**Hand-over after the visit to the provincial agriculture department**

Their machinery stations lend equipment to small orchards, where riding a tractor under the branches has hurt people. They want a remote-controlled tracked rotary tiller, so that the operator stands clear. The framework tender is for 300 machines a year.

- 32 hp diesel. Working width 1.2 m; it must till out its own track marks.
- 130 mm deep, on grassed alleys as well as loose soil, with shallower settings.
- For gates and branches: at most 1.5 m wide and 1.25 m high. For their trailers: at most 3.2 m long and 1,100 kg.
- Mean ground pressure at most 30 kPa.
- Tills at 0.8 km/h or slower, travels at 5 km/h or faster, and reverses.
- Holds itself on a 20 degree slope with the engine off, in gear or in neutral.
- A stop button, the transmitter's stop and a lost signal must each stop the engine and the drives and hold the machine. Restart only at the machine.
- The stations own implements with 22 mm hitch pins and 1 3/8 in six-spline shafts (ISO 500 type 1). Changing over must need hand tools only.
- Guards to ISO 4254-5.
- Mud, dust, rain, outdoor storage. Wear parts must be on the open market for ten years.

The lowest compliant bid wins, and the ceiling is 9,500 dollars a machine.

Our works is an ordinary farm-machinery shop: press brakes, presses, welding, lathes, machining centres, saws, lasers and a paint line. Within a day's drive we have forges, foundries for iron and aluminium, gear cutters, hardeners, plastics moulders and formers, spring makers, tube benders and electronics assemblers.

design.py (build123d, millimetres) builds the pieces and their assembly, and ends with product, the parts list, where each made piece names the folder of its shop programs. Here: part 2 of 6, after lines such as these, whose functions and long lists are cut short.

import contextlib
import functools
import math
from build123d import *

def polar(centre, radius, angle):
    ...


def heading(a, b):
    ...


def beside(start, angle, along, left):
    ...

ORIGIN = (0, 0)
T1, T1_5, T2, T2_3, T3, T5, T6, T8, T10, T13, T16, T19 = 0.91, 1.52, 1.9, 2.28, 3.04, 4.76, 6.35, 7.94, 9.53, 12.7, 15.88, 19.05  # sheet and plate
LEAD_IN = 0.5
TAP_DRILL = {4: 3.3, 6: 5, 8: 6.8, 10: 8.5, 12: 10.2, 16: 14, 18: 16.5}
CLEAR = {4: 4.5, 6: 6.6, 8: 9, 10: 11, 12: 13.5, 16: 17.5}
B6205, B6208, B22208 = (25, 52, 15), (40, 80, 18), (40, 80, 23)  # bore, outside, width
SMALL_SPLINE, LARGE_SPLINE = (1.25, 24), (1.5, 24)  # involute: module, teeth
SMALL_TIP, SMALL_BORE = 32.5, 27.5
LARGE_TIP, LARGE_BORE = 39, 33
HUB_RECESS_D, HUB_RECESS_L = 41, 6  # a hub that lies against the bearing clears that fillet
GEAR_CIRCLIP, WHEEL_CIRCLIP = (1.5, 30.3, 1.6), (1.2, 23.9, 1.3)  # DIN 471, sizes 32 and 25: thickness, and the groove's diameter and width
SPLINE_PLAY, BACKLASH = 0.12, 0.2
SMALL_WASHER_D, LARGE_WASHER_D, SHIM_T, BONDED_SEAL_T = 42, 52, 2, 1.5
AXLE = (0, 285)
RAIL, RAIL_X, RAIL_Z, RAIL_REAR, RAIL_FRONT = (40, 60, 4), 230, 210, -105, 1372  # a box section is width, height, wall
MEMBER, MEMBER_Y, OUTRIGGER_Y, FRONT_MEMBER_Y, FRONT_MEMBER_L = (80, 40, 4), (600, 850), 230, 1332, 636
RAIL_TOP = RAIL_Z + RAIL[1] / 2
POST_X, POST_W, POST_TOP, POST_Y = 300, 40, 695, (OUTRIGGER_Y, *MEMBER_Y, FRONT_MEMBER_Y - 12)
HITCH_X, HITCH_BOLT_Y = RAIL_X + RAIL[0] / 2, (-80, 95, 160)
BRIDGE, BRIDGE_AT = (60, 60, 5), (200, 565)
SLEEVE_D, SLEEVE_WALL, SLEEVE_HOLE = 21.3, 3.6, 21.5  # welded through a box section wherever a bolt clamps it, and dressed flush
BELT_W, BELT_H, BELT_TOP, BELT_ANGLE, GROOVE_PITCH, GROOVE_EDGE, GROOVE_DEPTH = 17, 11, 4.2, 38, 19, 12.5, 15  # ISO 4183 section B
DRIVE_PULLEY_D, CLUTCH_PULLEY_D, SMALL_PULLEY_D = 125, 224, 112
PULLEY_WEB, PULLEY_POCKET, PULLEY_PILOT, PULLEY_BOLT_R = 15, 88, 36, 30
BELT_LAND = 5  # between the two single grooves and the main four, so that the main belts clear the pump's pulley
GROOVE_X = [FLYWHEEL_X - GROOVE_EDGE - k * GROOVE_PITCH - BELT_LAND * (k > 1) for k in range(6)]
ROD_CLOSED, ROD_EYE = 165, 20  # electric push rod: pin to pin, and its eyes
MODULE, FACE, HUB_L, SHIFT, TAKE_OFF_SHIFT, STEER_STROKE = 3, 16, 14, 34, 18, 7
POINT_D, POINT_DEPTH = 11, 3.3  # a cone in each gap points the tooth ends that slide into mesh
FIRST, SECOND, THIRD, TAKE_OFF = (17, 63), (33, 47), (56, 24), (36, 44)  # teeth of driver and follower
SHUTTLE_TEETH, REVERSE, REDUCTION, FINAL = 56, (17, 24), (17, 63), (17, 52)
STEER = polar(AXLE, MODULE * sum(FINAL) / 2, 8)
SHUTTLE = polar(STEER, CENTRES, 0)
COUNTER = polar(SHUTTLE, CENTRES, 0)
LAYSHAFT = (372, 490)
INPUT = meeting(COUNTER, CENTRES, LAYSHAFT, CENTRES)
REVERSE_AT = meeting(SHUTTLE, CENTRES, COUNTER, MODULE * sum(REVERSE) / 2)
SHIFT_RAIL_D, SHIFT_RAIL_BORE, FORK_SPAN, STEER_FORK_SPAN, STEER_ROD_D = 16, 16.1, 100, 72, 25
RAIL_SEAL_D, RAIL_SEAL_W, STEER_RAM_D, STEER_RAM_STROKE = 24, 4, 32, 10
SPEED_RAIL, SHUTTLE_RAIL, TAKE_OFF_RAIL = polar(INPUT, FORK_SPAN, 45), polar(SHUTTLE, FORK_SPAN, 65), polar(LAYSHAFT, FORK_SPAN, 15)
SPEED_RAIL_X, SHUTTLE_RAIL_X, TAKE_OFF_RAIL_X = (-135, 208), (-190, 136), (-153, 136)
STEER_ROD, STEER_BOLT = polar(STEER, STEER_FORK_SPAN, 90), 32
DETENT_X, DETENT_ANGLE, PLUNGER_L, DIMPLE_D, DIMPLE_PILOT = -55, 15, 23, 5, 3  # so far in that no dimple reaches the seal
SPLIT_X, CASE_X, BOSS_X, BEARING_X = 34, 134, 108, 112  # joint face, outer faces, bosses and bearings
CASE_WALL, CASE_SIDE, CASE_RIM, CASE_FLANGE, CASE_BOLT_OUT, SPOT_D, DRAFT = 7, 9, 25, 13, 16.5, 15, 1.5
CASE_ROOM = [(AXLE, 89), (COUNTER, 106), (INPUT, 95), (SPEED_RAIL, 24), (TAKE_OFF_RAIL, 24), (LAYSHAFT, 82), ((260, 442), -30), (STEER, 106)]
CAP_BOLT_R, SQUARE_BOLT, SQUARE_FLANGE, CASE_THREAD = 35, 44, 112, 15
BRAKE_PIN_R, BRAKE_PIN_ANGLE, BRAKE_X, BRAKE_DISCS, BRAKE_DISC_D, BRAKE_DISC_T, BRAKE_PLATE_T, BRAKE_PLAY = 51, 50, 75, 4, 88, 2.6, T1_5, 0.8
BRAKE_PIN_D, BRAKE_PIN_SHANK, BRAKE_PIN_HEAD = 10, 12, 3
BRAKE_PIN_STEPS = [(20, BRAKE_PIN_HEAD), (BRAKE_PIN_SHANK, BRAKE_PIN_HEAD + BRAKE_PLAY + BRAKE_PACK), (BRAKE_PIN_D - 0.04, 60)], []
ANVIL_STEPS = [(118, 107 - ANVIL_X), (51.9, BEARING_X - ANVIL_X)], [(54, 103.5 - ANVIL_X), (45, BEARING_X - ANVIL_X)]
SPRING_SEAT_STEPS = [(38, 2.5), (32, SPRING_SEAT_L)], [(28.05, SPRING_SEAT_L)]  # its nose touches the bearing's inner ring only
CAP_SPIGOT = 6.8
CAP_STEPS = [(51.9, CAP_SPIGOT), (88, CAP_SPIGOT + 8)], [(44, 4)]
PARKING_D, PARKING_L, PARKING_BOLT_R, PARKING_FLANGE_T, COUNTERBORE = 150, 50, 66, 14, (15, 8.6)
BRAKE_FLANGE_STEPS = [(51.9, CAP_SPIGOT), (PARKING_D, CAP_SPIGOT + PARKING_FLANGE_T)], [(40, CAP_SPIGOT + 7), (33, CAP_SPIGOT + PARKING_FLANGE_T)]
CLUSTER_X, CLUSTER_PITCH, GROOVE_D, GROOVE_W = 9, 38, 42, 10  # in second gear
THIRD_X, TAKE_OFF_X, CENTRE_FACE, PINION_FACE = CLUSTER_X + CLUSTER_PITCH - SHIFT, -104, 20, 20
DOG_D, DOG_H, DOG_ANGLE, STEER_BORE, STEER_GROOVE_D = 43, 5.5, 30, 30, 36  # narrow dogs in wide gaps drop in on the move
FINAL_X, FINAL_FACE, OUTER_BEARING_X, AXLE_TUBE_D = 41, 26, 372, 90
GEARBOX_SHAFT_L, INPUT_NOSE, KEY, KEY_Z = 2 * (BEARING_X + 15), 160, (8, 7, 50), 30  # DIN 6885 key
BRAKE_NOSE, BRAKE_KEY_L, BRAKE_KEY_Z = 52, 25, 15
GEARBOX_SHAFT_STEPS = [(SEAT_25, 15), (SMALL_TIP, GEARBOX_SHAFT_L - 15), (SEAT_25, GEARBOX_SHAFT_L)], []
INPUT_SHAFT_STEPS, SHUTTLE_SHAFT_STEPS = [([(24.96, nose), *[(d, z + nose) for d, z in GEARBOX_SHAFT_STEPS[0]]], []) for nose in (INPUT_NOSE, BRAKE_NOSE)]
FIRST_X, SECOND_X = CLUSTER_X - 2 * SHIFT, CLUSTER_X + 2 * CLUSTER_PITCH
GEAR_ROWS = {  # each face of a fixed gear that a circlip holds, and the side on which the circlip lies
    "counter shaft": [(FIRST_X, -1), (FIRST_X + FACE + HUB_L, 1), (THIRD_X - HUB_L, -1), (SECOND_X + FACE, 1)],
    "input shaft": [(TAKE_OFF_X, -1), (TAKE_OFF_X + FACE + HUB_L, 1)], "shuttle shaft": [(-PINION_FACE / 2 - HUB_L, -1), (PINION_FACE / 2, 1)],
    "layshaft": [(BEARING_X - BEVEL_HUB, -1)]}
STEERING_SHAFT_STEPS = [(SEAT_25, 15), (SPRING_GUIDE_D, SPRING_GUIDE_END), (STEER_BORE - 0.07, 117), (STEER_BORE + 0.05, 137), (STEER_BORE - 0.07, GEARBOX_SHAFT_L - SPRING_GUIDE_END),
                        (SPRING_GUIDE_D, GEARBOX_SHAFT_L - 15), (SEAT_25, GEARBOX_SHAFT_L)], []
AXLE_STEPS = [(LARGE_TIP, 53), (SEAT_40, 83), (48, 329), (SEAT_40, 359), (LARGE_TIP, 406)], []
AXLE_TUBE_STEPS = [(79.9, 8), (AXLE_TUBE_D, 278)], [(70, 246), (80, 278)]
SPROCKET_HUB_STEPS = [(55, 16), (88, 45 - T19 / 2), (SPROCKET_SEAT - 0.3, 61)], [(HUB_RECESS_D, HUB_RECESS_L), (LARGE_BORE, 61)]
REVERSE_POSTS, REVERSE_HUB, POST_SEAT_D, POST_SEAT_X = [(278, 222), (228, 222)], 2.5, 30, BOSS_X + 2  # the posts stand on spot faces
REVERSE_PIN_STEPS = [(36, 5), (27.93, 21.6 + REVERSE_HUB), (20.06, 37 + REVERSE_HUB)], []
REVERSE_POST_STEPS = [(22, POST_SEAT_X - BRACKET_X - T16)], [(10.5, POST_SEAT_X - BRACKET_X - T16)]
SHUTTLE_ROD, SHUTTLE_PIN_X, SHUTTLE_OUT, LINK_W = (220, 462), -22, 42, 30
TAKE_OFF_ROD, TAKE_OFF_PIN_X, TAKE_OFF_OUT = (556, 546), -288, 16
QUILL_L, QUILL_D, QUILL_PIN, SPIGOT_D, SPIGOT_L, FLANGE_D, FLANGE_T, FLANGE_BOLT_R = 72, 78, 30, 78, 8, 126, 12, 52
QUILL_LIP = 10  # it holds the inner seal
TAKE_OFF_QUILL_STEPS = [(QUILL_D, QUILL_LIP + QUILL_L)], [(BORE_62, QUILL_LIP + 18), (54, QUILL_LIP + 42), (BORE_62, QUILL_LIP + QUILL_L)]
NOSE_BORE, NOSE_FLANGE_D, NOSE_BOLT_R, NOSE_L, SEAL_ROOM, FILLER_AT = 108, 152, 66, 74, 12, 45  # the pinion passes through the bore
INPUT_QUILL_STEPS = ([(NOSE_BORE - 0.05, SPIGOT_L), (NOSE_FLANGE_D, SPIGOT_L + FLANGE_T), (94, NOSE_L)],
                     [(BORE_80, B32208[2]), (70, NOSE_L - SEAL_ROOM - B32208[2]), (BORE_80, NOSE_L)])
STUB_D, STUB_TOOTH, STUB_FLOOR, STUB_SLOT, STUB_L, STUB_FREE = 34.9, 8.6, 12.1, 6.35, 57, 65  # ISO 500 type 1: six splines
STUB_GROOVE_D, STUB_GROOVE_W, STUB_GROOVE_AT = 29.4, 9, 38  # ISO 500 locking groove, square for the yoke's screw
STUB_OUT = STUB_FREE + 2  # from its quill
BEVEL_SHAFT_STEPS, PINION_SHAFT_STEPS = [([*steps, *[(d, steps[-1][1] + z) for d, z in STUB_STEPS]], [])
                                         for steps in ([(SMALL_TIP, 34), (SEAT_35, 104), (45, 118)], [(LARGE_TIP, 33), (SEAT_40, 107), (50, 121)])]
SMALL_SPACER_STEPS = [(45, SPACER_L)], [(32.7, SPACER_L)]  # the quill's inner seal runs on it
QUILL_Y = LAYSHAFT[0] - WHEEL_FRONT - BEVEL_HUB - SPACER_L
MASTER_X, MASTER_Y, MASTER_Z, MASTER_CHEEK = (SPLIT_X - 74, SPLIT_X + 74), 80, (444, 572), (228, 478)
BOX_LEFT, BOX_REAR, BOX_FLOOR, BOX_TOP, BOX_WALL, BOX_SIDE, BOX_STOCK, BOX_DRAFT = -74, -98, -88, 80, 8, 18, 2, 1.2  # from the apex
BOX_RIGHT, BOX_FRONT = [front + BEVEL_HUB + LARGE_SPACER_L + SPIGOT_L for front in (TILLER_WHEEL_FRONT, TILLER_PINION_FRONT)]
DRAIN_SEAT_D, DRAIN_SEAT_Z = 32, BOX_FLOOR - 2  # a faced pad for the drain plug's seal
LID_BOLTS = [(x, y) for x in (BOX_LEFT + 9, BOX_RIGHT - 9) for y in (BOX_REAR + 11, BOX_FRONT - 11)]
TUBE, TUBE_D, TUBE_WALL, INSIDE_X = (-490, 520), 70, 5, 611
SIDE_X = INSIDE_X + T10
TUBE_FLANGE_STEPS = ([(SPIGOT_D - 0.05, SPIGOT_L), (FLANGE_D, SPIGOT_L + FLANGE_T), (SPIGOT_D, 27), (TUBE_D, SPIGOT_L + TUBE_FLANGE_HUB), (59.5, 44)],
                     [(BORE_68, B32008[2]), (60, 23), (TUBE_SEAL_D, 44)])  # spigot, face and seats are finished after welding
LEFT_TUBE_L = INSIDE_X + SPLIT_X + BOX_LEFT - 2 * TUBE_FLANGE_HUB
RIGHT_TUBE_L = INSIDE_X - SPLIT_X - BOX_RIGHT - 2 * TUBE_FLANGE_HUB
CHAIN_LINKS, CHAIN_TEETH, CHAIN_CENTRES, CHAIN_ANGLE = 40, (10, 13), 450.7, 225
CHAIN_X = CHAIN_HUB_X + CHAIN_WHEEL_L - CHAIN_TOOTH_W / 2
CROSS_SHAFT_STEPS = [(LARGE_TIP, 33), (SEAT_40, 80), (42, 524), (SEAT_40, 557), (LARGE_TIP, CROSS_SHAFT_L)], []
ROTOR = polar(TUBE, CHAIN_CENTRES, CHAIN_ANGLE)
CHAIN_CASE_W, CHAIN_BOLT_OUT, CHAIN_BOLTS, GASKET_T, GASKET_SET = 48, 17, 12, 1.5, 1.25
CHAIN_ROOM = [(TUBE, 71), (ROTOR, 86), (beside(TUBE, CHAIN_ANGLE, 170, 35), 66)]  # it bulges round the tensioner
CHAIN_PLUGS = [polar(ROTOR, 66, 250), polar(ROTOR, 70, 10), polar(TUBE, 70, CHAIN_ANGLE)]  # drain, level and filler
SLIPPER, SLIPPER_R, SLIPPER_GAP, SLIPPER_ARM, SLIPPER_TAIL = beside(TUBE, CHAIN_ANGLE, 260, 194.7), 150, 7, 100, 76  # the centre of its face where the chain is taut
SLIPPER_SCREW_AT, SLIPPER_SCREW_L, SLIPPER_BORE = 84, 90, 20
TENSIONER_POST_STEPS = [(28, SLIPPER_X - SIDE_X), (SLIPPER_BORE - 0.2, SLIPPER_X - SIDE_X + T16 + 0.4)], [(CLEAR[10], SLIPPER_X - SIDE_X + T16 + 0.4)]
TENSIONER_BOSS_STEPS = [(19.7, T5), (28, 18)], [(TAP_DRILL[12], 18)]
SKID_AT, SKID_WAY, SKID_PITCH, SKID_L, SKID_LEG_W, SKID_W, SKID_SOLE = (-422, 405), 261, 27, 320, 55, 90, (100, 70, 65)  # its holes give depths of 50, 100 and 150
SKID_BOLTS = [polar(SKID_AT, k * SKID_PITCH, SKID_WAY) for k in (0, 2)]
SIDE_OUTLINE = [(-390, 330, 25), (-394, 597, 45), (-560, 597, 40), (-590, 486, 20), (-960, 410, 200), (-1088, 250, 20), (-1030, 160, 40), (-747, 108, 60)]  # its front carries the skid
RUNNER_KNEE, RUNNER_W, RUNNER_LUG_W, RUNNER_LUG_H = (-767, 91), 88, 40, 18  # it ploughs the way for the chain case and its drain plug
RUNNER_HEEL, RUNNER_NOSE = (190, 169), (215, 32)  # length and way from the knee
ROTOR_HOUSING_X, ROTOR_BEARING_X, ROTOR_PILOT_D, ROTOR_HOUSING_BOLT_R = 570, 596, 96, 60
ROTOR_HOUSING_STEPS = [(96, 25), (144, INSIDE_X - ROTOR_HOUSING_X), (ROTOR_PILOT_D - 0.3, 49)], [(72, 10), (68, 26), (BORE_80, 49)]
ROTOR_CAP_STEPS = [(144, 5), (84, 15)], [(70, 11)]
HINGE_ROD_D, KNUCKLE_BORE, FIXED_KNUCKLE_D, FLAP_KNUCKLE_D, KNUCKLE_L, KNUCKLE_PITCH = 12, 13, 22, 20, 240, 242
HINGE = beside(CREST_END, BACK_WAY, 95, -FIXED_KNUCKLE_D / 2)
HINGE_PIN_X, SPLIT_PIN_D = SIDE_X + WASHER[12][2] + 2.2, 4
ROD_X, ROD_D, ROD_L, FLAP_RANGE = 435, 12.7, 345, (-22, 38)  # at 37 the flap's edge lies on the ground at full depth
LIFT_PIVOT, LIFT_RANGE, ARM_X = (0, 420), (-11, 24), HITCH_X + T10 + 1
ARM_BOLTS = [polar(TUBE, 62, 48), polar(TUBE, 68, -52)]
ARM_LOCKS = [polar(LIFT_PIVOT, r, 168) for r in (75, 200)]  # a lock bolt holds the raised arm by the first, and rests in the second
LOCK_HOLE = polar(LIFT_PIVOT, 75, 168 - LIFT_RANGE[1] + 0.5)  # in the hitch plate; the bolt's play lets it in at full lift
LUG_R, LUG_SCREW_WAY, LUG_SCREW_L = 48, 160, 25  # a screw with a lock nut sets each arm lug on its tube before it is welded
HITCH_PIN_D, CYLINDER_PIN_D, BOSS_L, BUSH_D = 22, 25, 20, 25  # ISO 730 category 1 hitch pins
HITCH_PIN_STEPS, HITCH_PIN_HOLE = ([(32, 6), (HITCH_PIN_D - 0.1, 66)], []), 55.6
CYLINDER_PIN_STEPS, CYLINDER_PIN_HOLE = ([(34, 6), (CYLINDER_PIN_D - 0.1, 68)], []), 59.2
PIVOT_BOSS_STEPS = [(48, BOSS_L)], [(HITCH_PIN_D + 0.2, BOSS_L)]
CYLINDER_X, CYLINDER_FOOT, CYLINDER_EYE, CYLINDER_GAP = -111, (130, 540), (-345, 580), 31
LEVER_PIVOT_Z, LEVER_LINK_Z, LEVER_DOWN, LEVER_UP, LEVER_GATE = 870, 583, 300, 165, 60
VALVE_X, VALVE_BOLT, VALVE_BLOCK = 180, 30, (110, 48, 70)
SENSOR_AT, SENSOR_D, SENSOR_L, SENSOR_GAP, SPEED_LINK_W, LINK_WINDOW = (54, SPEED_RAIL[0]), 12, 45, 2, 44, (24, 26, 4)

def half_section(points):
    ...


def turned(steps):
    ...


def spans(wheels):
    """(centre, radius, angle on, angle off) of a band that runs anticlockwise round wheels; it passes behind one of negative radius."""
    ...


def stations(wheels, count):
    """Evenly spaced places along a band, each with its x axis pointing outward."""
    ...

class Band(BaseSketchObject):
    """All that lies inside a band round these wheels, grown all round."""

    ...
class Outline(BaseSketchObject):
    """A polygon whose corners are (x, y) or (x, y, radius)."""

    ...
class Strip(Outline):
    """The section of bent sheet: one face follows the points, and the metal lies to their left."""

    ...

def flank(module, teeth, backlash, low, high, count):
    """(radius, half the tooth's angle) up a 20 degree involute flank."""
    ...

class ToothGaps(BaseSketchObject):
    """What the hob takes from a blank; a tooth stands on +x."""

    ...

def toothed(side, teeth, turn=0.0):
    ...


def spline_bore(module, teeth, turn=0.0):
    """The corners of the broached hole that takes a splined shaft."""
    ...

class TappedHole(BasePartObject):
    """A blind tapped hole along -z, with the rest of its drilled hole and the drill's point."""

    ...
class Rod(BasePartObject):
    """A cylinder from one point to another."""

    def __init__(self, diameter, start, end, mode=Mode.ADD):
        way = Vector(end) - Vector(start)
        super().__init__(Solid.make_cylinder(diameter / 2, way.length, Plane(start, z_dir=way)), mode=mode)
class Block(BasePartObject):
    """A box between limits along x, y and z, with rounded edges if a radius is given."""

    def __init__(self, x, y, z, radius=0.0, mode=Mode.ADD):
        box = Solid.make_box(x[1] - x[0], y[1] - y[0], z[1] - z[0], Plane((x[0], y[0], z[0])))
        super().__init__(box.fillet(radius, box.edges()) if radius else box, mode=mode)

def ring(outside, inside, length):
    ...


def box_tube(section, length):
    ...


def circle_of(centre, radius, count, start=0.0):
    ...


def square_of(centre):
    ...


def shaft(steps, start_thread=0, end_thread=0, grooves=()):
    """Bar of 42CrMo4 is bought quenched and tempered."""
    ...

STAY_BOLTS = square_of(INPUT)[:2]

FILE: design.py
def make_sprocket_hub():
    with BuildPart() as hub:
        add(turned(SPROCKET_HUB_STEPS))
        with BuildSketch():
            Outline(spline_bore(*LARGE_SPLINE))
        extrude(amount=SPROCKET_HUB_STEPS[0][-1][1], mode=Mode.SUBTRACT)
    return hub.part


def make_axle():
    return shaft(AXLE_STEPS, 12, 12)


def make_axle_tube():
    return turned(AXLE_TUBE_STEPS)


def make_axle_flange():
    with BuildPart() as flange:
        with BuildSketch():
            RectangleRounded(SQUARE_FLANGE, SQUARE_FLANGE + 8, 10)
            Circle(AXLE_TUBE_D / 2 + 0.15, mode=Mode.SUBTRACT)
            with Locations(*square_of(ORIGIN)):
                Circle(CLEAR[10] / 2, mode=Mode.SUBTRACT)
        extrude(amount=T13)
    return flange.part


def make_small_end_plate():
    return ring(SMALL_WASHER_D, CLEAR[10], T5)


def make_large_end_plate():
    return ring(LARGE_WASHER_D, CLEAR[12], T6)


# ======== Gearbox

def tip(teeth):
    return MODULE * (teeth + 2)


def meshed(driver, turn, follower, teeth):
    """How far the follower stands turned when it meshes with a driver that stands at turn."""
    way = heading(driver, follower)
    return (way + 180 + (teeth[0] * (way - turn) - 180) / teeth[1]) % (360 / teeth[1])


TURN = {"First wheel": meshed(INPUT, 0, COUNTER, FIRST), "Second wheel": meshed(INPUT, 0, COUNTER, SECOND), "Third wheel": meshed(INPUT, 0, COUNTER, THIRD),
        "Take off wheel": meshed(INPUT, 0, LAYSHAFT, TAKE_OFF)}  # teeth against the splines
TURN["Shuttle wheel"] = meshed(COUNTER, TURN["Third wheel"], SHUTTLE, (THIRD[1], SHUTTLE_TEETH))
IDLER_TURN = meshed(SHUTTLE, TURN["Shuttle wheel"], REVERSE_AT, (SHUTTLE_TEETH, REVERSE[1]))
TURN["Reverse pinion"] = meshed(REVERSE_AT, IDLER_TURN, COUNTER, REVERSE[::-1])
HUB_LEFT = ("Second wheel", "Third wheel", "Reverse pinion", "Reduction pinion")
CENTRE_TURN = meshed(SHUTTLE, 0, STEER, REDUCTION)
PINION_TURN = CENTRE_TURN + DOG_ANGLE  # the dogs bear as they do going forward
AXLE_TURN = meshed(STEER, PINION_TURN, AXLE, FINAL)


def fixed_gear(teeth, face=FACE, hub=HUB_L):
    return ([(tip(teeth), face), (43, face + hub)], [(SMALL_BORE, face + hub)]), [(teeth, 0, face)]


def sliding_gear(teeth):
    return ([(tip(teeth), FACE), (56, FACE + 3), (GROOVE_D, FACE + 3 + GROOVE_W), (56, 35)], [(SMALL_BORE, 35)]), [(teeth, 0, FACE)]


GEARS = {  # the blank's steps, and each ring of teeth as (teeth, from, to)
    "First wheel": fixed_gear(FIRST[1]), "Second wheel": fixed_gear(SECOND[1], hub=SECOND_X - THIRD_X - SHIFT - FACE), "Third wheel": fixed_gear(THIRD[1]),
    "Take off pinion": fixed_gear(TAKE_OFF[0]), "Reverse pinion": fixed_gear(REVERSE[0], hub=SHIFT - FACE), "Reduction pinion": fixed_gear(REDUCTION[0], PINION_FACE),
    "Shuttle wheel": sliding_gear(SHUTTLE_TEETH), "Take off wheel": sliding_gear(TAKE_OFF[1]),
    "Cluster gear": (([(tip(FIRST[0]), FACE), (GROOVE_D, CLUSTER_PITCH), (tip(THIRD[0]), CLUSTER_PITCH + FACE), (56, 60), (GROOVE_D, 60 + GROOVE_W), (56, 2 * CLUSTER_PITCH),
                       (tip(SECOND[0]), 2 * CLUSTER_PITCH + FACE)], [(SMALL_BORE, 2 * CLUSTER_PITCH + FACE)]),
                     [(pair[0], k * CLUSTER_PITCH, k * CLUSTER_PITCH + FACE) for k, pair in enumerate((FIRST, THIRD, SECOND))]),
    "Reverse idler": (([(tip(REVERSE[1]), FACE), (40, FACE + REVERSE_HUB)], [(28, FACE + REVERSE_HUB)]), [(REVERSE[1], 0, FACE)]),
    "Centre gear": (([(DOG_D, DOG_H), (tip(REDUCTION[1]), DOG_H + CENTRE_FACE), (DOG_D, 2 * DOG_H + CENTRE_FACE)], [(STEER_BORE, 2 * DOG_H + CENTRE_FACE)]),
                    [(REDUCTION[1], DOG_H, DOG_H + CENTRE_FACE)]),
    "Steering pinion": (([(DOG_D, 9.5), (STEER_GROOVE_D, 9.5 + GROOVE_W), (DOG_D, 22.5), (tip(FINAL[0]), 57.5), (MODULE * FINAL[0], 84)], [(STEER_BORE, 61.5), (36.5, 84)]),
                        [(FINAL[0], 22.5, 84)]),
    "Final gear": (([(tip(FINAL[1]), FINAL_FACE), (56, BOSS_X - FINAL_X)], [(LARGE_BORE, BOSS_X - FINAL_X - HUB_RECESS_L), (HUB_RECESS_D, BOSS_X - FINAL_X)]),
                   [(FINAL[1], 0, FINAL_FACE)]),
}
POINTED = {  # the tooth ends that slide into mesh: which ring, and its lower (-1) or upper (1) end
    "Cluster gear": [(0, -1), (1, -1), (1, 1), (2, 1)], "First wheel": [(0, 1)], "Second wheel": [(0, 1)], "Take off pinion": [(0, 1)], "Take off wheel": [(0, -1)],
    **dict.fromkeys(("Third wheel", "Shuttle wheel", "Reverse idler"), [(0, -1), (0, 1)])}
PINION_X = CENTRE_FACE / 2 + 0.5


def spline_turn(name):
    return TURN.get(name, 0) * (1 if name in HUB_LEFT else -1)


def pointed_ends(name):
    """(side, z, middles of the gaps) of each pointed end of a gear's teeth."""
    rings = [(side, *GEARS[name][1][k]) for k, side in POINTED.get(name, ())]
    return [(side, end if side > 0 else start, circle_of(ORIGIN, MODULE * teeth / 2, teeth, 180 / teeth)) for side, teeth, start, end in rings]


def gear(name, spline=None):
    steps, rings = GEARS[name]
    with BuildPart() as wheel:
        add(turned(steps))
        for teeth, start, end in rings:
            with BuildSketch(Plane.XY.offset(start)):
                ToothGaps(MODULE, teeth, BACKLASH)
            extrude(amount=end - start, mode=Mode.SUBTRACT)
        if spline:
            with BuildSketch():
                Outline(spline_bore(*spline, spline_turn(name)))
            extrude(amount=steps[0][-1][1], mode=Mode.SUBTRACT)
        for side, z, gaps in pointed_ends(name):
            for first in range(3):  # neighbouring cones overlap
                with Locations(*[Plane((*gap, z), x_dir=gap, z_dir=(0, 0, -side)) for gap in gaps[first::3]]):
                    Cone(POINT_D, 0, 2 * POINT_DEPTH, mode=Mode.SUBTRACT)
    return wheel.part


def make_first_wheel():
    return gear("First wheel", SMALL_SPLINE)


def make_second_wheel():
    return gear("Second wheel", SMALL_SPLINE)


def make_third_wheel():
    return gear("Third wheel", SMALL_SPLINE)


def make_take_off_pinion():
    return gear("Take off pinion", SMALL_SPLINE)


def make_reverse_pinion():
    return gear("Reverse pinion", SMALL_SPLINE)


def make_reduction_pinion():
    return gear("Reduction pinion", SMALL_SPLINE)


def make_shuttle_wheel():
    return gear("Shuttle wheel", SMALL_SPLINE)


def make_take_off_wheel():
    return gear("Take off wheel", SMALL_SPLINE)


def make_cluster_gear():
    return gear("Cluster gear", SMALL_SPLINE)


def make_reverse_idler():
    return gear("Reverse idler")


def make_final_gear():
    return gear("Final gear", LARGE_SPLINE)


def dog_gaps(z):
    with BuildSketch(Plane.XY.offset(z)) as gaps:
        with PolarLocations(0, 3):
            Outline([polar(ORIGIN, r, a) for r, a in ((5, DOG_ANGLE / 2), (DOG_D, DOG_ANGLE / 2), (DOG_D, 120 - DOG_ANGLE / 2), (5, 120 - DOG_ANGLE / 2))])
    return gaps.sketch


def make_centre_gear():
    with BuildPart() as wheel:
        add(gear("Centre gear"))
        for z in (0, DOG_H + CENTRE_FACE):
            extrude(dog_gaps(z), DOG_H, mode=Mode.SUBTRACT)
    return wheel.part


def make_steering_pinion():
    """Its dogs take the drive from the centre gear; the shortened teeth at its other end carry the brake discs."""
    with BuildPart() as pinion:
        add(gear("Steering pinion"))
        extrude(dog_gaps(0), DOG_H, mode=Mode.SUBTRACT)
    return pinion.part


def circlip_grooves(name, nose=0):
    return [(nose + GEARBOX_SHAFT_L / 2 + x - GEAR_CIRCLIP[2] * (side < 0), *GEAR_CIRCLIP[1:]) for x, side in GEAR_ROWS[name]]


def make_gearbox_shaft():
    return shaft(GEARBOX_SHAFT_STEPS, grooves=circlip_grooves("counter shaft"))


def make_layshaft():
    return shaft(GEARBOX_SHAFT_STEPS, grooves=circlip_grooves("layshaft"))


KEYWAY_FLOOR = 8.5


def keyed_shaft(steps, grooves, key_z, key_length):
    with BuildPart() as piece:
        add(shaft(steps, grooves=grooves))
        with BuildSketch(Plane.YZ.offset(KEYWAY_FLOOR)):
            with Locations((0, key_z)):
                SlotOverall(key_length, KEY[0], rotation=90)
        extrude(amount=KEY[1], mode=Mode.SUBTRACT)
    return piece.part


def make_input_shaft():
    return keyed_shaft(INPUT_SHAFT_STEPS, circlip_grooves("input shaft", INPUT_NOSE), KEY_Z, KEY[2])


def make_shuttle_shaft():
    return keyed_shaft(SHUTTLE_SHAFT_STEPS, circlip_grooves("shuttle shaft", BRAKE_NOSE), BRAKE_KEY_Z, BRAKE_KEY_L)


def make_brake_flange():
    """It closes the shuttle shaft's left bearing, holds its seal and carries the parking brake."""
    with BuildPart() as flange:
        add(turned(BRAKE_FLANGE_STEPS))
        with Locations((0, 0, CAP_SPIGOT + PARKING_FLANGE_T)):
            with PolarLocations(CAP_BOLT_R, 3):
                CounterBoreHole(CLEAR[8] / 2, COUNTERBORE[0] / 2, COUNTERBORE[1])
            with PolarLocations(PARKING_BOLT_R, 3):
                Hole(6 / 2)
    return flange.part


def make_steering_shaft():
    """Three meshes bend it the same way, and the pinions run on it: it is induction hardened between its bearings, and ground."""
    return shaft(STEERING_SHAFT_STEPS)


def make_reverse_pin():
    """The idler runs on it, so its journal is induction hardened and ground."""
    return turned(REVERSE_PIN_STEPS)


def make_reverse_post():
    return turned(REVERSE_POST_STEPS)


def make_reverse_bracket():
    with BuildPart() as bracket:
        with BuildSketch():
            Band([(REVERSE_POSTS[1], 12), (REVERSE_POSTS[0], 14), (REVERSE_AT, 22)])
        extrude(amount=T16)
        with Locations(*REVERSE_POSTS):
            Hole(10 / 2)
        with Locations(REVERSE_AT):
            Hole(20 / 2)
    return bracket.part


def make_bearing_cap():
    with BuildPart() as cap:
        add(turned(CAP_STEPS))
        with PolarLocations(CAP_BOLT_R, 3):
            Hole(CLEAR[8] / 2)
    return cap.part


BRAKE_PIN_HOLE = BRAKE_PIN_D + 0.3


def make_brake_pin():
    """It takes the torque of the steel plates. It is bonded in with its shoulder on the anvil, and its head keeps the pack together."""
    return turned(BRAKE_PIN_STEPS)


def make_spring_seat():
    return turned(SPRING_SEAT_STEPS)


def make_brake_anvil():
    with BuildPart() as anvil:
        add(turned(ANVIL_STEPS))
        with PolarLocations(BRAKE_PIN_R, 2):
            Hole(BRAKE_PIN_HOLE / 2)
    return anvil.part


def make_brake_plate():
    with BuildPart() as plate:
        with BuildSketch():
            Circle(BRAKE_DISC_D / 2 + 4)
            SlotCenterToCenter(2 * BRAKE_PIN_R, 24)
            Circle(27, mode=Mode.SUBTRACT)
            with PolarLocations(BRAKE_PIN_R, 2):
                Circle(BRAKE_PIN_SHANK / 2 + 0.15, mode=Mode.SUBTRACT)
        extrude(amount=BRAKE_PLATE_T)
    return plate.part


def toothed_disc(thickness):
    with BuildPart() as disc:
        with BuildSketch():
            Circle(BRAKE_DISC_D / 2)
            Outline(toothed(flank(MODULE, FINAL[0], -BACKLASH, 22.5, 25.8, 2), FINAL[0]), mode=Mode.SUBTRACT)
        extrude(amount=thickness)
    return disc.part


def make_pressure_plate():
    """It turns with the steering pinion, and spreads the push of its tooth ends over the pack."""
    return toothed_disc(T5)


def fork(groove, span, hole):
    with BuildPart() as piece:
        with BuildSketch():
            Band([(ORIGIN, groove / 2 + 12), ((span, 0), 18)])
            with Locations((-groove, 0)):
                SlotCenterToCenter(2 * groove, groove + 1, mode=Mode.SUBTRACT)
                Rectangle(2 * groove - 20, 2 * groove, mode=Mode.SUBTRACT)
            with Locations((span, 0)):
                Circle(hole / 2, mode=Mode.SUBTRACT)
        extrude(amount=T10)
    return piece.part


def make_shift_fork():
    return fork(GROOVE_D, FORK_SPAN, SHIFT_RAIL_D + 0.2)


def make_steering_fork():
    return fork(STEER_GROOVE_D, STEER_FORK_SPAN, CLEAR[12])


SPEED_DIMPLES = [DETENT_X - SPEED_RAIL_X[0] + k * SHIFT / 2 for k in range(5)]  # second, neutral, third, neutral, first
BALL_REST = SHIFT_RAIL_D / 2 - DIMPLE_D / 2 + 3 * math.sqrt(2)  # the 6 mm ball in its 90 degree dimple


def rail_steps(ends):
    return [(SHIFT_RAIL_D, ends[1] - ends[0])], []


def shift_rail(ends, dimples=()):
    with BuildPart() as rail:
        add(shaft(rail_steps(ends), end_thread=8))
        for z in dimples:
            with Locations(Plane((SHIFT_RAIL_D / 2, 0, z), z_dir=(1, 0, 0))):
                CounterSinkHole(DIMPLE_PILOT / 2, DIMPLE_D / 2, DIMPLE_PILOT, 90)
    return rail.part


def make_speed_rail():
    return shift_rail(SPEED_RAIL_X, SPEED_DIMPLES)


def make_shuttle_rail():
    return shift_rail(SHUTTLE_RAIL_X)


def make_take_off_rail():
    return shift_rail(TAKE_OFF_RAIL_X)


def link(rise, reach, hole, width=LINK_W):
    """An angle that is bolted to a rail's end and stands rise from it; its other leg has a hole, reach along the rail."""
    with BuildPart() as piece:
        with BuildSketch(Plane.XZ):
            Strip([(-14, 0), (rise, 0), (rise, reach + hole / 2 + 9)], T6, 11)
        extrude(amount=width / 2, both=True)
        Hole(CLEAR[8] / 2)
        with Locations(Plane((rise, 0, reach), z_dir=(1, 0, 0))):
            Hole(hole / 2)
    return piece.part


def make_speed_link():
    """In each neutral a window lies under the gear sensor."""
    end = SPEED_RAIL_X[1] + T6
    rise = LEVER_LINK_Z + T6 / 2 - SPEED_RAIL[1]
    with BuildPart() as piece:
        add(link(rise, end - SHIFT, ROD_D + 1.2, SPEED_LINK_W))
        with BuildSketch(Plane((rise, 0, end - SENSOR_AT[0] - SHIFT), x_dir=(0, 0, 1), z_dir=(1, 0, 0))):
            with GridLocations(SHIFT, 0, 2, 1):
                RectangleRounded(*LINK_WINDOW)
        extrude(amount=-T6, mode=Mode.SUBTRACT)
    return piece.part


def make_shuttle_link():
    return link(math.dist(SHUTTLE_RAIL, SHUTTLE_ROD) - ROD_EYE / 2, SHUTTLE_RAIL_X[0] - SHUTTLE_PIN_X + ROD_CLOSED + SHUTTLE_OUT, CLEAR[6])


TAKE_OFF_EYE_X = TAKE_OFF_PIN_X + ROD_CLOSED + TAKE_OFF_OUT


def make_take_off_link():
    return link(math.dist(TAKE_OFF_RAIL, TAKE_OFF_ROD) - ROD_EYE / 2, TAKE_OFF_EYE_X - TAKE_OFF_RAIL_X[0] + T6, CLEAR[6])


def make_push_rod_lug():
    x, y, front = TAKE_OFF_PIN_X, TAKE_OFF_ROD[0], MEMBER_Y[0] + POST_W / 2
    with BuildPart() as lug:
        with BuildSketch():
            Outline([(-POST_X, front), (-POST_X, y - 13, 10), (x + 13, y - 13, 10), (x + 13, front, 10)])
            with Locations((x, y)):
                Circle(CLEAR[6] / 2, mode=Mode.SUBTRACT)
        extrude(amount=T6)
    return lug.part


def make_push_rod_hanger():
    top = BRIDGE_AT[1] + 15 - SHUTTLE_ROD[1]
    with BuildPart() as hanger:
        with BuildSketch():
            Outline([(-14, -14, 10), (14, -14, 10), (14, top), (-14, top)])
            Circle(CLEAR[6] / 2, mode=Mode.SUBTRACT)
        extrude(amount=T6)
    return hanger.part


def on_rim(k, angle):
    centre, radius = CASE_ROOM[k]
    return polar(centre, radius + CASE_BOLT_OUT, angle)


KEEL = spans(CASE_ROOM)[0][3]
CASE_BOLTS = [on_rim(0, 125), on_rim(0, 190), on_rim(0, 250), *[polar(on_rim(0, KEEL), d, KEEL + 90) for d in (90, 215)], on_rim(1, 272), on_rim(2, -45), on_rim(3, 5),
              on_rim(4, 62), on_rim(5, 92), on_rim(5, 142), on_rim(6, 110), on_rim(7, 93)]
CASE_DOWELS, DOWEL_SLOT = [on_rim(0, 160), on_rim(2, -15)], 9
CAPPED = [STEER, SHUTTLE, COUNTER, LAYSHAFT, INPUT]
SHIFT_RAILS = [SPEED_RAIL, SHUTTLE_RAIL, TAKE_OFF_RAIL]
BRAKE_PINS = circle_of(STEER, BRAKE_PIN_R, 2, BRAKE_PIN_ANGLE)
STEER_BOLTS = circle_of(STEER_ROD, STEER_BOLT, 2)
OIL_PLUGS = [(170, 214), (170, 350), (330, 410)]  # drain, level and filler; the input shaft's gears dip, and throw oil up to the take-off in neutral too
QUILL_BOSS_Y, SADDLE_H = (QUILL_Y - 56, QUILL_Y + 20), 50
CORE_PRINT, RISER_INSET = 30, 8  # the rails' risers stand toward their shafts, clear of the face's edge
CASE_RISERS = [(AXLE, 90), (INPUT, 90), *[(polar(rail, RISER_INSET, heading(rail, shaft)), 60) for rail, shaft in ((SHUTTLE_RAIL, SHUTTLE), (TAKE_OFF_RAIL, LAYSHAFT))]]
SADDLE_RISER, SADDLE_RISER_D = (QUILL_BOSS_Y[0] + 14, LAYSHAFT[1]), 50  # on the crown, with sand between it and the wall


def case_holes(side):
    """Bores (centre, diameter) and blind threads (centre, size) in the outer face of the left (-1) or right (1) half."""
    bores = [(AXLE, B6208[1]), *[(c, B6205[1]) for c in CAPPED], *[(c, SHIFT_RAIL_BORE) for c in SHIFT_RAILS], (STEER_ROD, STEER_ROD_D + 0.1), *[(c, BRAKE_PIN_D) for c in BRAKE_PINS]]
    caps = CAPPED if side > 0 else CAPPED[:-1]
    threads = [(p, 8) for c in caps for p in circle_of(c, CAP_BOLT_R, 3)] + [(p, 8) for p in STEER_BOLTS]
    threads += [(p, 10) for p in square_of(AXLE) + (STAY_BOLTS if side > 0 else square_of(INPUT))]
    return bores + [(p, 10.2) for p in REVERSE_POSTS] * (side > 0), threads


def case_casting(side, stock=0.0):
    """One half before its saddle is cored, with stock on both faces. Its joint face is z = 0; x and y are the machine's y and z."""
    depth, lean = CASE_X - side * SPLIT_X, math.tan(math.radians(DRAFT))

    def tapered(grow, start, end, round_end):
        with BuildPart() as solid:
            with BuildSketch(Plane.XY.offset(start)):
                Band(CASE_ROOM, grow - start * lean)
            extrude(amount=end - start)
            draft(solid.faces().filter_by(Plane.XY, reverse=True), Plane.XY.offset(start), DRAFT)
            if round_end:
                fillet(solid.faces().sort_by(Axis.Z)[-1].edges(), round_end)
            if side < 0:
                mirror(about=Plane.XY, mode=Mode.REPLACE)
        return solid.part

    bosses = [(AXLE, 92), (INPUT, 76), (STEER, 60), (STEER_ROD, 46), *[(c, 46) for c in CAPPED[1:4]], *[(c, 30) for c in SHIFT_RAILS]] + [(c, 34) for c in (*REVERSE_POSTS, *OIL_PLUGS)] * (side > 0)
    with BuildPart() as room:
        add(tapered(0, -stock - 1, depth - CASE_SIDE, 4))
        for centre, radius in bosses:
            with Locations(Plane((*centre, side * (depth - CASE_X + BOSS_X)), z_dir=(0, 0, side))):
                Cone(radius, radius + 2, 20, align=(Align.CENTER, Align.CENTER, Align.MIN), mode=Mode.SUBTRACT)
    with BuildPart() as casting:
        add(tapered(CASE_WALL, 2, depth + stock, 0))
        add(tapered(CASE_RIM, -stock, CASE_FLANGE + 1, 0))
        with BuildSketch(Plane((QUILL_BOSS_Y[0], LAYSHAFT[1], 0), x_dir=(0, side, 0), z_dir=(1, 0, 0))):  # the saddle of the take-off quill
            Outline([(-50 - 0.08 * stock, -stock), (50 + 0.08 * stock, -stock), (47, SADDLE_H, 38), (-47, SADDLE_H, 38)])
        saddle = extrude(amount=QUILL_BOSS_Y[1] - QUILL_BOSS_Y[0], mode=Mode.PRIVATE)
        add(saddle.split(Plane((QUILL_BOSS_Y[0] + 1, 0, 0), z_dir=(1, 0, -side * lean))))
        add(room.part, mode=Mode.SUBTRACT)
    return casting.part


def saddle_core(side, stock):
    """The arm of a half's core that hollows the saddle, with stock in the quill's seat; its print lies behind the saddle."""
    radius, lean, start = QUILL_D / 2 - stock, math.tan(math.radians(DRAFT)), QUILL_BOSS_Y[0] - CORE_PRINT
    foot = radius / math.cos(math.radians(DRAFT)) + stock * lean
    with BuildPart() as core:
        with BuildSketch(Plane((start, LAYSHAFT[1], 0), x_dir=(0, side, 0), z_dir=(1, 0, 0))):
            with BuildLine():
                crown = CenterArc(ORIGIN, radius, DRAFT, 180 - 2 * DRAFT)
                Polyline(crown @ 1, (-foot, -stock), (foot, -stock), crown @ 0)
            make_face()
        extrude(amount=QUILL_BOSS_Y[1] - start)
        split(bisect_by=Plane((start + 1, 0, 0), z_dir=(1, 0, -side * lean)))
    return core.part

def case_half(side):
    depth = CASE_X - side * SPLIT_X
    bores, threads = case_holes(side)
    with BuildPart() as half:
        add(case_casting(side))
        with BuildSketch(Plane.XY.offset(side * depth)):
            for centre, diameter in bores + [(p, 18) for p in OIL_PLUGS] * (side > 0):
                with Locations(centre):
                    Circle(diameter / 2)
        extrude(amount=-side * (CASE_X - BOSS_X + 1), mode=Mode.SUBTRACT)
        with BuildSketch(Plane.XY.offset(side * depth)):
            with Locations(*SHIFT_RAILS):
                Circle(RAIL_SEAL_D / 2)
        extrude(amount=-side * RAIL_SEAL_W, mode=Mode.SUBTRACT)
        mouths = half.faces().sort_by(Axis((0, 0, 0), (0, 0, side)))[-1].edges().filter_by(lambda edge: edge.is_closed)
        chamfer(mouths.filter_by(lambda edge: round(2 * edge.radius) in (B6205[1], B6208[1])), LEAD_IN)
        for size in (8, 10):
            with Locations(*[Plane((*p, side * depth), z_dir=(0, 0, side)) for p, d in threads if d == size]):
                TappedHole(size, CASE_THREAD)
        with BuildSketch():
            with Locations(*CASE_BOLTS):
                Circle((CLEAR[8] if side > 0 else 8) / 2)
            with Locations(*CASE_DOWELS):
                Circle(8 / 2)
            if side > 0:  # the second dowel only keeps the half from turning
                with Locations(CASE_DOWELS[1]):
                    SlotOverall(DOWEL_SLOT, 8, rotation=heading(*CASE_DOWELS))
        extrude(amount=side * (CASE_FLANGE + 2), mode=Mode.SUBTRACT)
        Rod(QUILL_D, (QUILL_BOSS_Y[0], LAYSHAFT[1], 0), (QUILL_BOSS_Y[1], LAYSHAFT[1], 0), mode=Mode.SUBTRACT)
        if side > 0:
            with BuildSketch(Plane.XY.offset(CASE_FLANGE)):
                with Locations(*CASE_BOLTS):
                    Circle(SPOT_D / 2)
            extrude(amount=2, mode=Mode.SUBTRACT)
            with BuildSketch(Plane.XY.offset(POST_SEAT_X - SPLIT_X)):
                with Locations(*REVERSE_POSTS):
                    Circle(POST_SEAT_D / 2)
            extrude(amount=BOSS_X - POST_SEAT_X, mode=Mode.SUBTRACT)
            Rod(6, (QUILL_Y - QUILL_PIN, LAYSHAFT[1], 0), (QUILL_Y - QUILL_PIN, LAYSHAFT[1], SADDLE_H), mode=Mode.SUBTRACT)  # for the grease nipple
        else:
            Rod(8, (QUILL_Y - QUILL_PIN, LAYSHAFT[1], 0), (QUILL_Y - QUILL_PIN, LAYSHAFT[1], -55), mode=Mode.SUBTRACT)
            Rod(10, (*SPEED_RAIL, DETENT_X - SPLIT_X), (*polar(SPEED_RAIL, 40, DETENT_ANGLE), DETENT_X - SPLIT_X), mode=Mode.SUBTRACT)
    return half.part


def make_left_case():
    return case_half(-1)


def make_right_case():
    return case_half(1)


STUB_SLOT_Y = (STUB_TOOTH + STUB_SLOT) / 2


def stub_shaft(steps, thread):
    with BuildPart() as piece:
        add(shaft(steps, thread))
        for angle in range(0, 360, 60):
            with BuildSketch(Plane((*polar(ORIGIN, STUB_FLOOR, angle), steps[0][-1][1]), x_dir=(0, 0, 1), z_dir=(*polar(ORIGIN, 1, angle), 0))):
                with Locations((0, -STUB_SLOT_Y), (0, STUB_SLOT_Y)):
                    SlotCenterToCenter(2 * STUB_L, STUB_SLOT)
            extrude(amount=8, mode=Mode.SUBTRACT)
    return piece.part


def make_bevel_shaft():
    return stub_shaft(BEVEL_SHAFT_STEPS, 10)


def make_pinion_shaft():
    return stub_shaft(PINION_SHAFT_STEPS, 12)


def make_take_off_quill():
    with BuildPart() as quill:
        add(turned(TAKE_OFF_QUILL_STEPS))
        for diameter, x in ((8.2, QUILL_D), (TAP_DRILL[6], -QUILL_D)):  # for the dowel, and for grease
            Rod(diameter, (0, 0, QUILL_LIP + QUILL_PIN), (x, 0, QUILL_LIP + QUILL_PIN), mode=Mode.SUBTRACT)
    return quill.part


def make_small_spacer():
    return turned(SMALL_SPACER_STEPS)


def pulley_rim(pitch_d, grooves, land=0):
    """(radius, z) along the rim of a B-section pulley, from z = 0."""
    top, foot = pitch_d / 2 + BELT_TOP, BELT_W / 2 - GROOVE_DEPTH * math.tan(math.radians(BELT_ANGLE / 2))
    vee = [(top, -BELT_W / 2), (top - GROOVE_DEPTH, -foot), (top - GROOVE_DEPTH, foot), (top, BELT_W / 2)]
    middles = [GROOVE_EDGE + k * GROOVE_PITCH + land * (k > 1) for k in range(grooves)]
    return [(top, 0), *[(r, middle + z) for middle in middles for r, z in vee], (top, middles[-1] + GROOVE_EDGE)]


DRIVE_RIM = pulley_rim(DRIVE_PULLEY_D, len(GROOVE_X), BELT_LAND)
DRIVE_PULLEY_SECTION = [*DRIVE_RIM, (PULLEY_POCKET / 2, DRIVE_RIM[-1][1]), (PULLEY_POCKET / 2, PULLEY_WEB), (PULLEY_PILOT / 2, PULLEY_WEB), (PULLEY_PILOT / 2, 1), (PULLEY_PILOT / 2 + 1, 0)]


def make_engine_pulley():
    with BuildPart() as pulley:
        revolve(half_section(DRIVE_PULLEY_SECTION), Axis.Z)
        with PolarLocations(PULLEY_BOLT_R, 3):
            Hole(CLEAR[12] / 2)
    return pulley.part


# ======== Hitch

def make_hitch_plate():
    low, gap, top = RAIL_TOP - RAIL[1] + 2, AXLE_TUBE_D / 2 + 3, BRIDGE_AT[1] + 35
    with BuildPart() as plate:
        with BuildSketch():
            Outline([(RAIL_REAR, low, 8), (-gap, low, 8), (-gap, AXLE[1] + gap, 45), (gap, AXLE[1] + gap, 45), (gap, low, 8), (183, low, 8), (183, 400, 60), (240, 510, 30), (240, top, 6),
                     (155, top, 20), (-82, 484, 30), (RAIL_REAR, 320, 60)])
            Outline([(60, 380, 15), (130, 330, 15), (140, 500, 15)], mode=Mode.SUBTRACT)
            with Locations(*[(y, RAIL_Z) for y in HITCH_BOLT_Y]):
                Circle(CLEAR[12] / 2, mode=Mode.SUBTRACT)
            with Locations(LIFT_PIVOT):
                Circle(HITCH_PIN_D / 2 + 0.15, mode=Mode.SUBTRACT)
            with Locations(LOCK_HOLE):
                Circle(CLEAR[16] / 2, mode=Mode.SUBTRACT)
        extrude(amount=T10)
    return plate.part


VALVE_BOLTS_X = (VALVE_X - VALVE_BOLT, VALVE_X + VALVE_BOLT)


def make_bridge():
    with BuildPart() as bridge:
        add(box_tube(BRIDGE, 2 * HITCH_X))
        with Locations(*[Plane((0, 0, HITCH_X + x), z_dir=(1, 0, 0)) for x in VALVE_BOLTS_X]):
            Hole(SLEEVE_HOLE / 2)
    return bridge.part


def make_master_shield():
    """It covers the take-off stub and the front joint from above and from both sides."""
    (left, right), (low, top), (front, step) = MASTER_X, MASTER_Z, MASTER_CHEEK
    rear, under = BRIDGE_AT[0] - BRIDGE[0] / 2, BRIDGE_AT[1] - BRIDGE[1] / 2
    key = (QUILL_Y - QUILL_L - STUB_OUT + STUB_GROOVE_AT, LAYSHAFT[1])
    with BuildPart() as shield:
        with BuildSketch(Plane.XZ.offset(-front)):
            Strip([(right, low), (right, top), (left, top), (left, low)], T2, 3)
        extrude(amount=front - MASTER_Y)
        for heights in ((low, step), (under, top)):
            Block(MASTER_X, (rear, front), heights, mode=Mode.SUBTRACT)
        Rod(12, (SPLIT_X, *key), (right, *key), mode=Mode.SUBTRACT)  # for the yoke's screw
    return shield.part


def make_pivot_boss():
    return turned(PIVOT_BOSS_STEPS)


def make_anchor_lug():
    (y, z), rear, under = CYLINDER_FOOT, BRIDGE_AT[0] - BRIDGE[0] / 2, BRIDGE_AT[1] - BRIDGE[1] / 2
    with BuildPart() as lug:
        with BuildSketch():
            Outline([(rear, under), (rear, under + 50), (y - 28, z + 24, 25), (y - 28, z - 28, 25), (rear + 20, z - 28, 20), (rear + 48, under - 6), (rear + 48, under)])
            with Locations(CYLINDER_FOOT):
                Circle(CYLINDER_PIN_D / 2 + 0.15, mode=Mode.SUBTRACT)
        extrude(amount=T10)
    return lug.part


def make_cylinder_lug():
    with BuildPart() as lug:
        with BuildSketch():
            Band([(TUBE, 48), (CYLINDER_EYE, 25)])
            with Locations(TUBE):
                Circle(TUBE_D / 2 + 0.2, mode=Mode.SUBTRACT)
            with Locations(CYLINDER_EYE):
                Circle(CYLINDER_PIN_D / 2 + 0.15, mode=Mode.SUBTRACT)
        extrude(amount=T10)
    return lug.part


def arm_lug_blank():
    with BuildPart() as lug:
        with BuildSketch():
            Band([(TUBE, LUG_R), (ARM_BOLTS[1], 20), (ARM_BOLTS[0], 20)])
            with Locations(TUBE):
                Circle(TUBE_D / 2 + 0.2, mode=Mode.SUBTRACT)
            with Locations(*ARM_BOLTS):
                Circle(CLEAR[16] / 2, mode=Mode.SUBTRACT)
        extrude(amount=T13)
    return lug.part


def make_arm_lug():
    with BuildPart() as lug:
        add(arm_lug_blank())
        Rod(8, (*TUBE, T13 / 2), (*polar(TUBE, LUG_R, LUG_SCREW_WAY), T13 / 2), mode=Mode.SUBTRACT)
    return lug.part


def make_lift_arm():
    with BuildPart() as arm:
        with BuildSketch():
            Band([(ARM_BOLTS[0], 22), (ARM_BOLTS[1], 22), (LIFT_PIVOT, 30)])
            with Locations(TUBE):
                Circle(TUBE_D / 2 + 3, mode=Mode.SUBTRACT)
            with Locations(*ARM_BOLTS, *ARM_LOCKS):
                Circle(CLEAR[16] / 2, mode=Mode.SUBTRACT)
        extrude(amount=T16)
        with Locations(LIFT_PIVOT):
            Hole(BUSH_D / 2)
    return arm.part


def headed_pin(steps, hole_z):
    with BuildPart() as pin:
        add(turned(steps))
        with Locations(Plane((0, 0, hole_z), z_dir=(1, 0, 0))):
            Hole(SPLIT_PIN_D / 2)
    return pin.part


def make_hitch_pin():
    return headed_pin(HITCH_PIN_STEPS, HITCH_PIN_HOLE)


def make_cylinder_pin():
    return headed_pin(CYLINDER_PIN_STEPS, CYLINDER_PIN_HOLE)


# ======== Tiller

BOX_FACES = [Plane((BOX_LEFT, 0, 0), x_dir=(0, 1, 0), z_dir=(-1, 0, 0)), Plane((BOX_RIGHT, 0, 0), x_dir=(0, 1, 0), z_dir=(1, 0, 0)),
             Plane((0, BOX_REAR, 0), x_dir=(1, 0, 0), z_dir=(0, -1, 0)), Plane((0, BOX_FRONT, 0), x_dir=(1, 0, 0), z_dir=(0, 1, 0))]
FLANGE_BOLTS, NOSE_BOLTS = circle_of(ORIGIN, FLANGE_BOLT_R, 4, 45), circle_of(ORIGIN, NOSE_BOLT_R, 4, 45)
BOX_SEATS, BOX_SEAT_DEPTH = [*[(SPIGOT_D, FLANGE_BOLTS)] * 3, (NOSE_BORE, NOSE_BOLTS)], 26


def bevel_box_casting():
    """Open at the top, with stock and draft on the faces that are machined; the apex of the bevel gears is the origin."""
    height, middle = BOX_TOP + BOX_STOCK - BOX_FLOOR, ((BOX_LEFT + BOX_RIGHT) / 2, (BOX_REAR + BOX_FRONT) / 2)
    with BuildPart() as room:
        with BuildSketch(Plane((*middle, BOX_FLOOR + BOX_WALL))):
            RectangleRounded(BOX_RIGHT - BOX_LEFT - 2 * BOX_SIDE, BOX_FRONT - BOX_REAR - 2 * BOX_SIDE, 16)
        extrude(amount=height, taper=-DRAFT)
        fillet(room.faces().sort_by(Axis.Z)[0].edges(), 12)
    with BuildPart() as box:
        with BuildSketch(Plane((*middle, BOX_FLOOR))):
            Rectangle(BOX_RIGHT - BOX_LEFT + 2 * BOX_STOCK, BOX_FRONT - BOX_REAR + 2 * BOX_STOCK)
        extrude(amount=height)
        draft(box.faces().filter_by(Plane.XY, reverse=True), Plane.XY.offset(BOX_FLOOR), -BOX_DRAFT)
        fillet(box.edges().group_by(Axis.Z)[0].sort_by(Axis.Y)[0], 20)
        with BuildSketch(Plane.XY.offset(BOX_FLOOR)):
            Circle(DRAIN_SEAT_D / 2)
        extrude(amount=DRAIN_SEAT_Z - BOX_STOCK - BOX_FLOOR, taper=10)
        add(room.part, mode=Mode.SUBTRACT)
    return box.part


def make_bevel_box():
    with BuildPart() as box:
        add(bevel_box_casting())
        Block((BOX_LEFT, BOX_RIGHT), (BOX_REAR, BOX_FRONT), (DRAIN_SEAT_Z, BOX_TOP), mode=Mode.INTERSECT)
        for face, (bore, threads) in zip(BOX_FACES, BOX_SEATS):
            with BuildSketch(face):
                Circle(bore / 2)
                with Locations(*threads):
                    Circle(10 / 2)
            extrude(amount=-BOX_SEAT_DEPTH, mode=Mode.SUBTRACT)
        with Locations(*[(*p, BOX_TOP) for p in LID_BOLTS]):
            TappedHole(8, 18)
        Rod(18, (0, 0, DRAIN_SEAT_Z), (0, 0, 0), mode=Mode.SUBTRACT)  # drain
    return box.part


def box_lid(thickness, opening):
    with BuildPart() as lid:
        with BuildSketch():
            with Locations(((BOX_LEFT + BOX_RIGHT) / 2, (BOX_REAR + BOX_FRONT) / 2)):
                RectangleRounded(BOX_RIGHT - BOX_LEFT, BOX_FRONT - BOX_REAR, 8)
                if opening:
                    RectangleRounded(BOX_RIGHT - BOX_LEFT - 30, BOX_FRONT - BOX_REAR - 30, 20, mode=Mode.SUBTRACT)
            with Locations(*LID_BOLTS):
                Circle(CLEAR[8] / 2, mode=Mode.SUBTRACT)
        extrude(amount=thickness)
    return lid.part


def make_bevel_box_lid():
    with BuildPart() as lid:
        add(box_lid(T5, False))
        with Locations((0, FILLER_AT)):
            Hole(24 / 2)  # for the boss of the filler plug
    return lid.part


def make_bevel_box_cover():
    """Behind it the backlash and the bearing pattern of the teeth are checked."""
    with BuildPart() as cover:
        with BuildSketch():
            Circle(FLANGE_D / 2)
            with Locations(*FLANGE_BOLTS):
                Circle(CLEAR[10] / 2, mode=Mode.SUBTRACT)
        extrude(amount=T6)
    return cover.part


def make_lid_gasket():
    return box_lid(GASKET_T, True)


def flanged(steps, holes, diameter=CLEAR[10]):
    with BuildPart() as piece:
        add(turned(steps))
        with Locations(*holes):
            Hole(diameter / 2)
    return piece.part


def make_input_quill():
    return flanged(INPUT_QUILL_STEPS, NOSE_BOLTS)


def make_tube_flange():
    return flanged(TUBE_FLANGE_STEPS, FLANGE_BOLTS)


def make_end_flange():
    return flanged(TUBE_FLANGE_STEPS, FLANGE_BOLTS, 10)


def make_left_tube():
    return ring(TUBE_D, TUBE_D - 2 * TUBE_WALL, LEFT_TUBE_L)


def make_right_tube():
    return ring(TUBE_D, TUBE_D - 2 * TUBE_WALL, RIGHT_TUBE_L)


def make_cross_shaft():
    return shaft(CROSS_SHAFT_STEPS, 12, 12)


TUBE_BOLTS = circle_of(TUBE, FLANGE_BOLT_R, 4, 45)
ROTOR_HOUSING_BOLTS = circle_of(ROTOR, ROTOR_HOUSING_BOLT_R, 4)
CHAIN_CASE_BOLTS = [tuple(place.position)[:2] for place in stations([(centre, radius + CHAIN_BOLT_OUT) for centre, radius in CHAIN_ROOM], CHAIN_BOLTS)]
SLIPPER_OUT = spans(CHAIN_ROOM)[2][2]  # square to the wall that carries the tensioner's screw
SLIPPER_SEAT = beside(CHAIN_ROOM[2][0], SLIPPER_OUT, CHAIN_ROOM[2][1], -SLIPPER_SCREW_AT)
SLIPPER_PIVOT = beside(SLIPPER_SEAT, SLIPPER_OUT, -SLIPPER_GAP - 18, SLIPPER_ARM)
RUNNER_LUGS = [(polar(RUNNER_KNEE, length - 30, way), way + turn) for (length, way), turn in ((RUNNER_HEEL, 180), (RUNNER_NOSE, 0))]
RUNNER_BOLTS = [beside(foot, way, 0, RUNNER_LUG_H) for foot, way in RUNNER_LUGS]


def side_plate(chain_case):
    with BuildPart() as plate:
        with BuildSketch():
            Outline(SIDE_OUTLINE)
            if chain_case:
                add(chain_case_outline())
                with Locations(*RUNNER_BOLTS):
                    Circle(RUNNER_LUG_H - 2)
                    Circle(10 / 2, mode=Mode.SUBTRACT)
            for centres, diameter in (([TUBE], SPIGOT_D + 0.3), ([ROTOR], ROTOR_PILOT_D), (ROTOR_HOUSING_BOLTS + TUBE_BOLTS, CLEAR[10]), ([HINGE], KNUCKLE_BORE), (SKID_BOLTS, CLEAR[12])):
                with Locations(*centres):
                    Circle(diameter / 2, mode=Mode.SUBTRACT)
        extrude(amount=T10)
    return plate.part


def make_left_side_plate():
    return side_plate(False)


def make_right_side_plate():
    with BuildPart() as plate:
        add(side_plate(True))
        with Locations(*CHAIN_CASE_BOLTS):
            Hole(8 / 2)
        with Locations(SLIPPER_PIVOT):
            Hole(10 / 2)
    return plate.part


def make_skid_leg():
    top = -2 * SKID_PITCH - 26
    with BuildPart() as leg:
        with BuildSketch():
            Outline([(top, -SKID_LEG_W / 2, 15), (SKID_L - T8, -SKID_LEG_W / 2), (SKID_L - T8, SKID_LEG_W / 2), (top, SKID_LEG_W / 2, 15)])
            with GridLocations(SKID_PITCH, 0, 5, 1):
                Circle(CLEAR[12] / 2, mode=Mode.SUBTRACT)
        extrude(amount=T19)
    return leg.part


def make_skid_shoe():
    heel, toe, nose = SKID_SOLE
    with BuildPart() as shoe:
        with BuildSketch(Plane.XZ):
            Strip([(-heel, 0), (toe, 0), polar((toe, 0), nose, 35)], T8, 12)
        extrude(amount=SKID_W / 2, both=True)
    return shoe.part


def make_case_runner():
    with BuildPart() as runner:
        with BuildSketch():
            Strip([polar(RUNNER_KNEE, *RUNNER_NOSE), RUNNER_KNEE, polar(RUNNER_KNEE, *RUNNER_HEEL)], T6, 20)
        extrude(amount=RUNNER_W)
    return runner.part


def make_runner_lug():
    half, top = RUNNER_LUG_W / 2, RUNNER_LUG_H + 16
    with BuildPart() as lug:
        with BuildSketch():
            Outline([(-half, 0), (half, 0), (half, top, 15), (-half, top, 15)])
            with Locations((0, RUNNER_LUG_H)):
                Circle(CLEAR[10] / 2, mode=Mode.SUBTRACT)
        extrude(amount=T10)
    return lug.part


def chain_case_outline():
    with BuildSketch() as outline:
        Band(CHAIN_ROOM, 12)
        with Locations(*CHAIN_CASE_BOLTS):
            Circle(11)
    return outline.sketch


def chain_case_rim(thickness):
    with BuildPart() as rim:
        with BuildSketch():
            add(chain_case_outline())
            with Locations(*CHAIN_CASE_BOLTS):
                Circle(CLEAR[8] / 2, mode=Mode.SUBTRACT)
            Band(CHAIN_ROOM, -1, mode=Mode.SUBTRACT)
        extrude(amount=thickness)
    return rim.part


def make_chain_case_flange():
    return chain_case_rim(T6)


def make_chain_case_gasket():
    return chain_case_rim(GASKET_T)


def make_chain_case_wall():
    centre, radius, _, off = spans(CHAIN_ROOM)[0]
    with BuildPart() as wall:
        with BuildSketch():
            Band(CHAIN_ROOM, T5)
            Band(CHAIN_ROOM, mode=Mode.SUBTRACT)
            with Locations(Location(beside(centre, off, radius, CHAIN_CENTRES / 2), off)):  # the welded seam
                Rectangle(20, 0.5, mode=Mode.SUBTRACT)
        extrude(amount=CHAIN_CASE_W)
        Rod(20, *[(*polar(SLIPPER_SEAT, out, SLIPPER_OUT), CHAIN_X - SIDE_X - GASKET_SET - T6) for out in (-1, T6)], mode=Mode.SUBTRACT)
    return wall.part


def make_chain_case_cover():
    with BuildPart() as cover:
        with BuildSketch():
            Band(CHAIN_ROOM, T5)
            with Locations(*CHAIN_PLUGS):
                Circle(24 / 2, mode=Mode.SUBTRACT)
        extrude(amount=T3)
    return cover.part


def make_chain_tensioner():
    """A hardened shoe on the rollers of the slack run. A screw swings it in from outside, far enough for 1.5 per cent of wear."""
    with BuildPart() as slipper:
        with BuildSketch():
            Band([(SLIPPER_PIVOT, 18), (SLIPPER, SLIPPER_R), (beside(SLIPPER_SEAT, SLIPPER_OUT, -SLIPPER_GAP - 12, -SLIPPER_TAIL), 12)])
        extrude(amount=T16)
        with Locations(SLIPPER_PIVOT):
            Hole(SLIPPER_BORE / 2)
    return slipper.part


def make_tensioner_post():
    return turned(TENSIONER_POST_STEPS)


def make_tensioner_boss():
    with BuildPart() as boss:
        add(turned(TENSIONER_BOSS_STEPS))
        Hole(12 / 2)
    return boss.part


def make_rotor_bearing_housing():
    with BuildPart() as housing:
        add(turned(ROTOR_HOUSING_STEPS))
        with PolarLocations(ROTOR_HOUSING_BOLT_R, 4):
            Hole(10 / 2)
    return housing.part


def make_rotor_cap():
    with BuildPart() as cap:
        add(turned(ROTOR_CAP_STEPS))
        with PolarLocations(ROTOR_HOUSING_BOLT_R, 4):
            Hole(CLEAR[10] / 2)
        Hole(6 / 2)  # for the grease nipple
    return cap.part
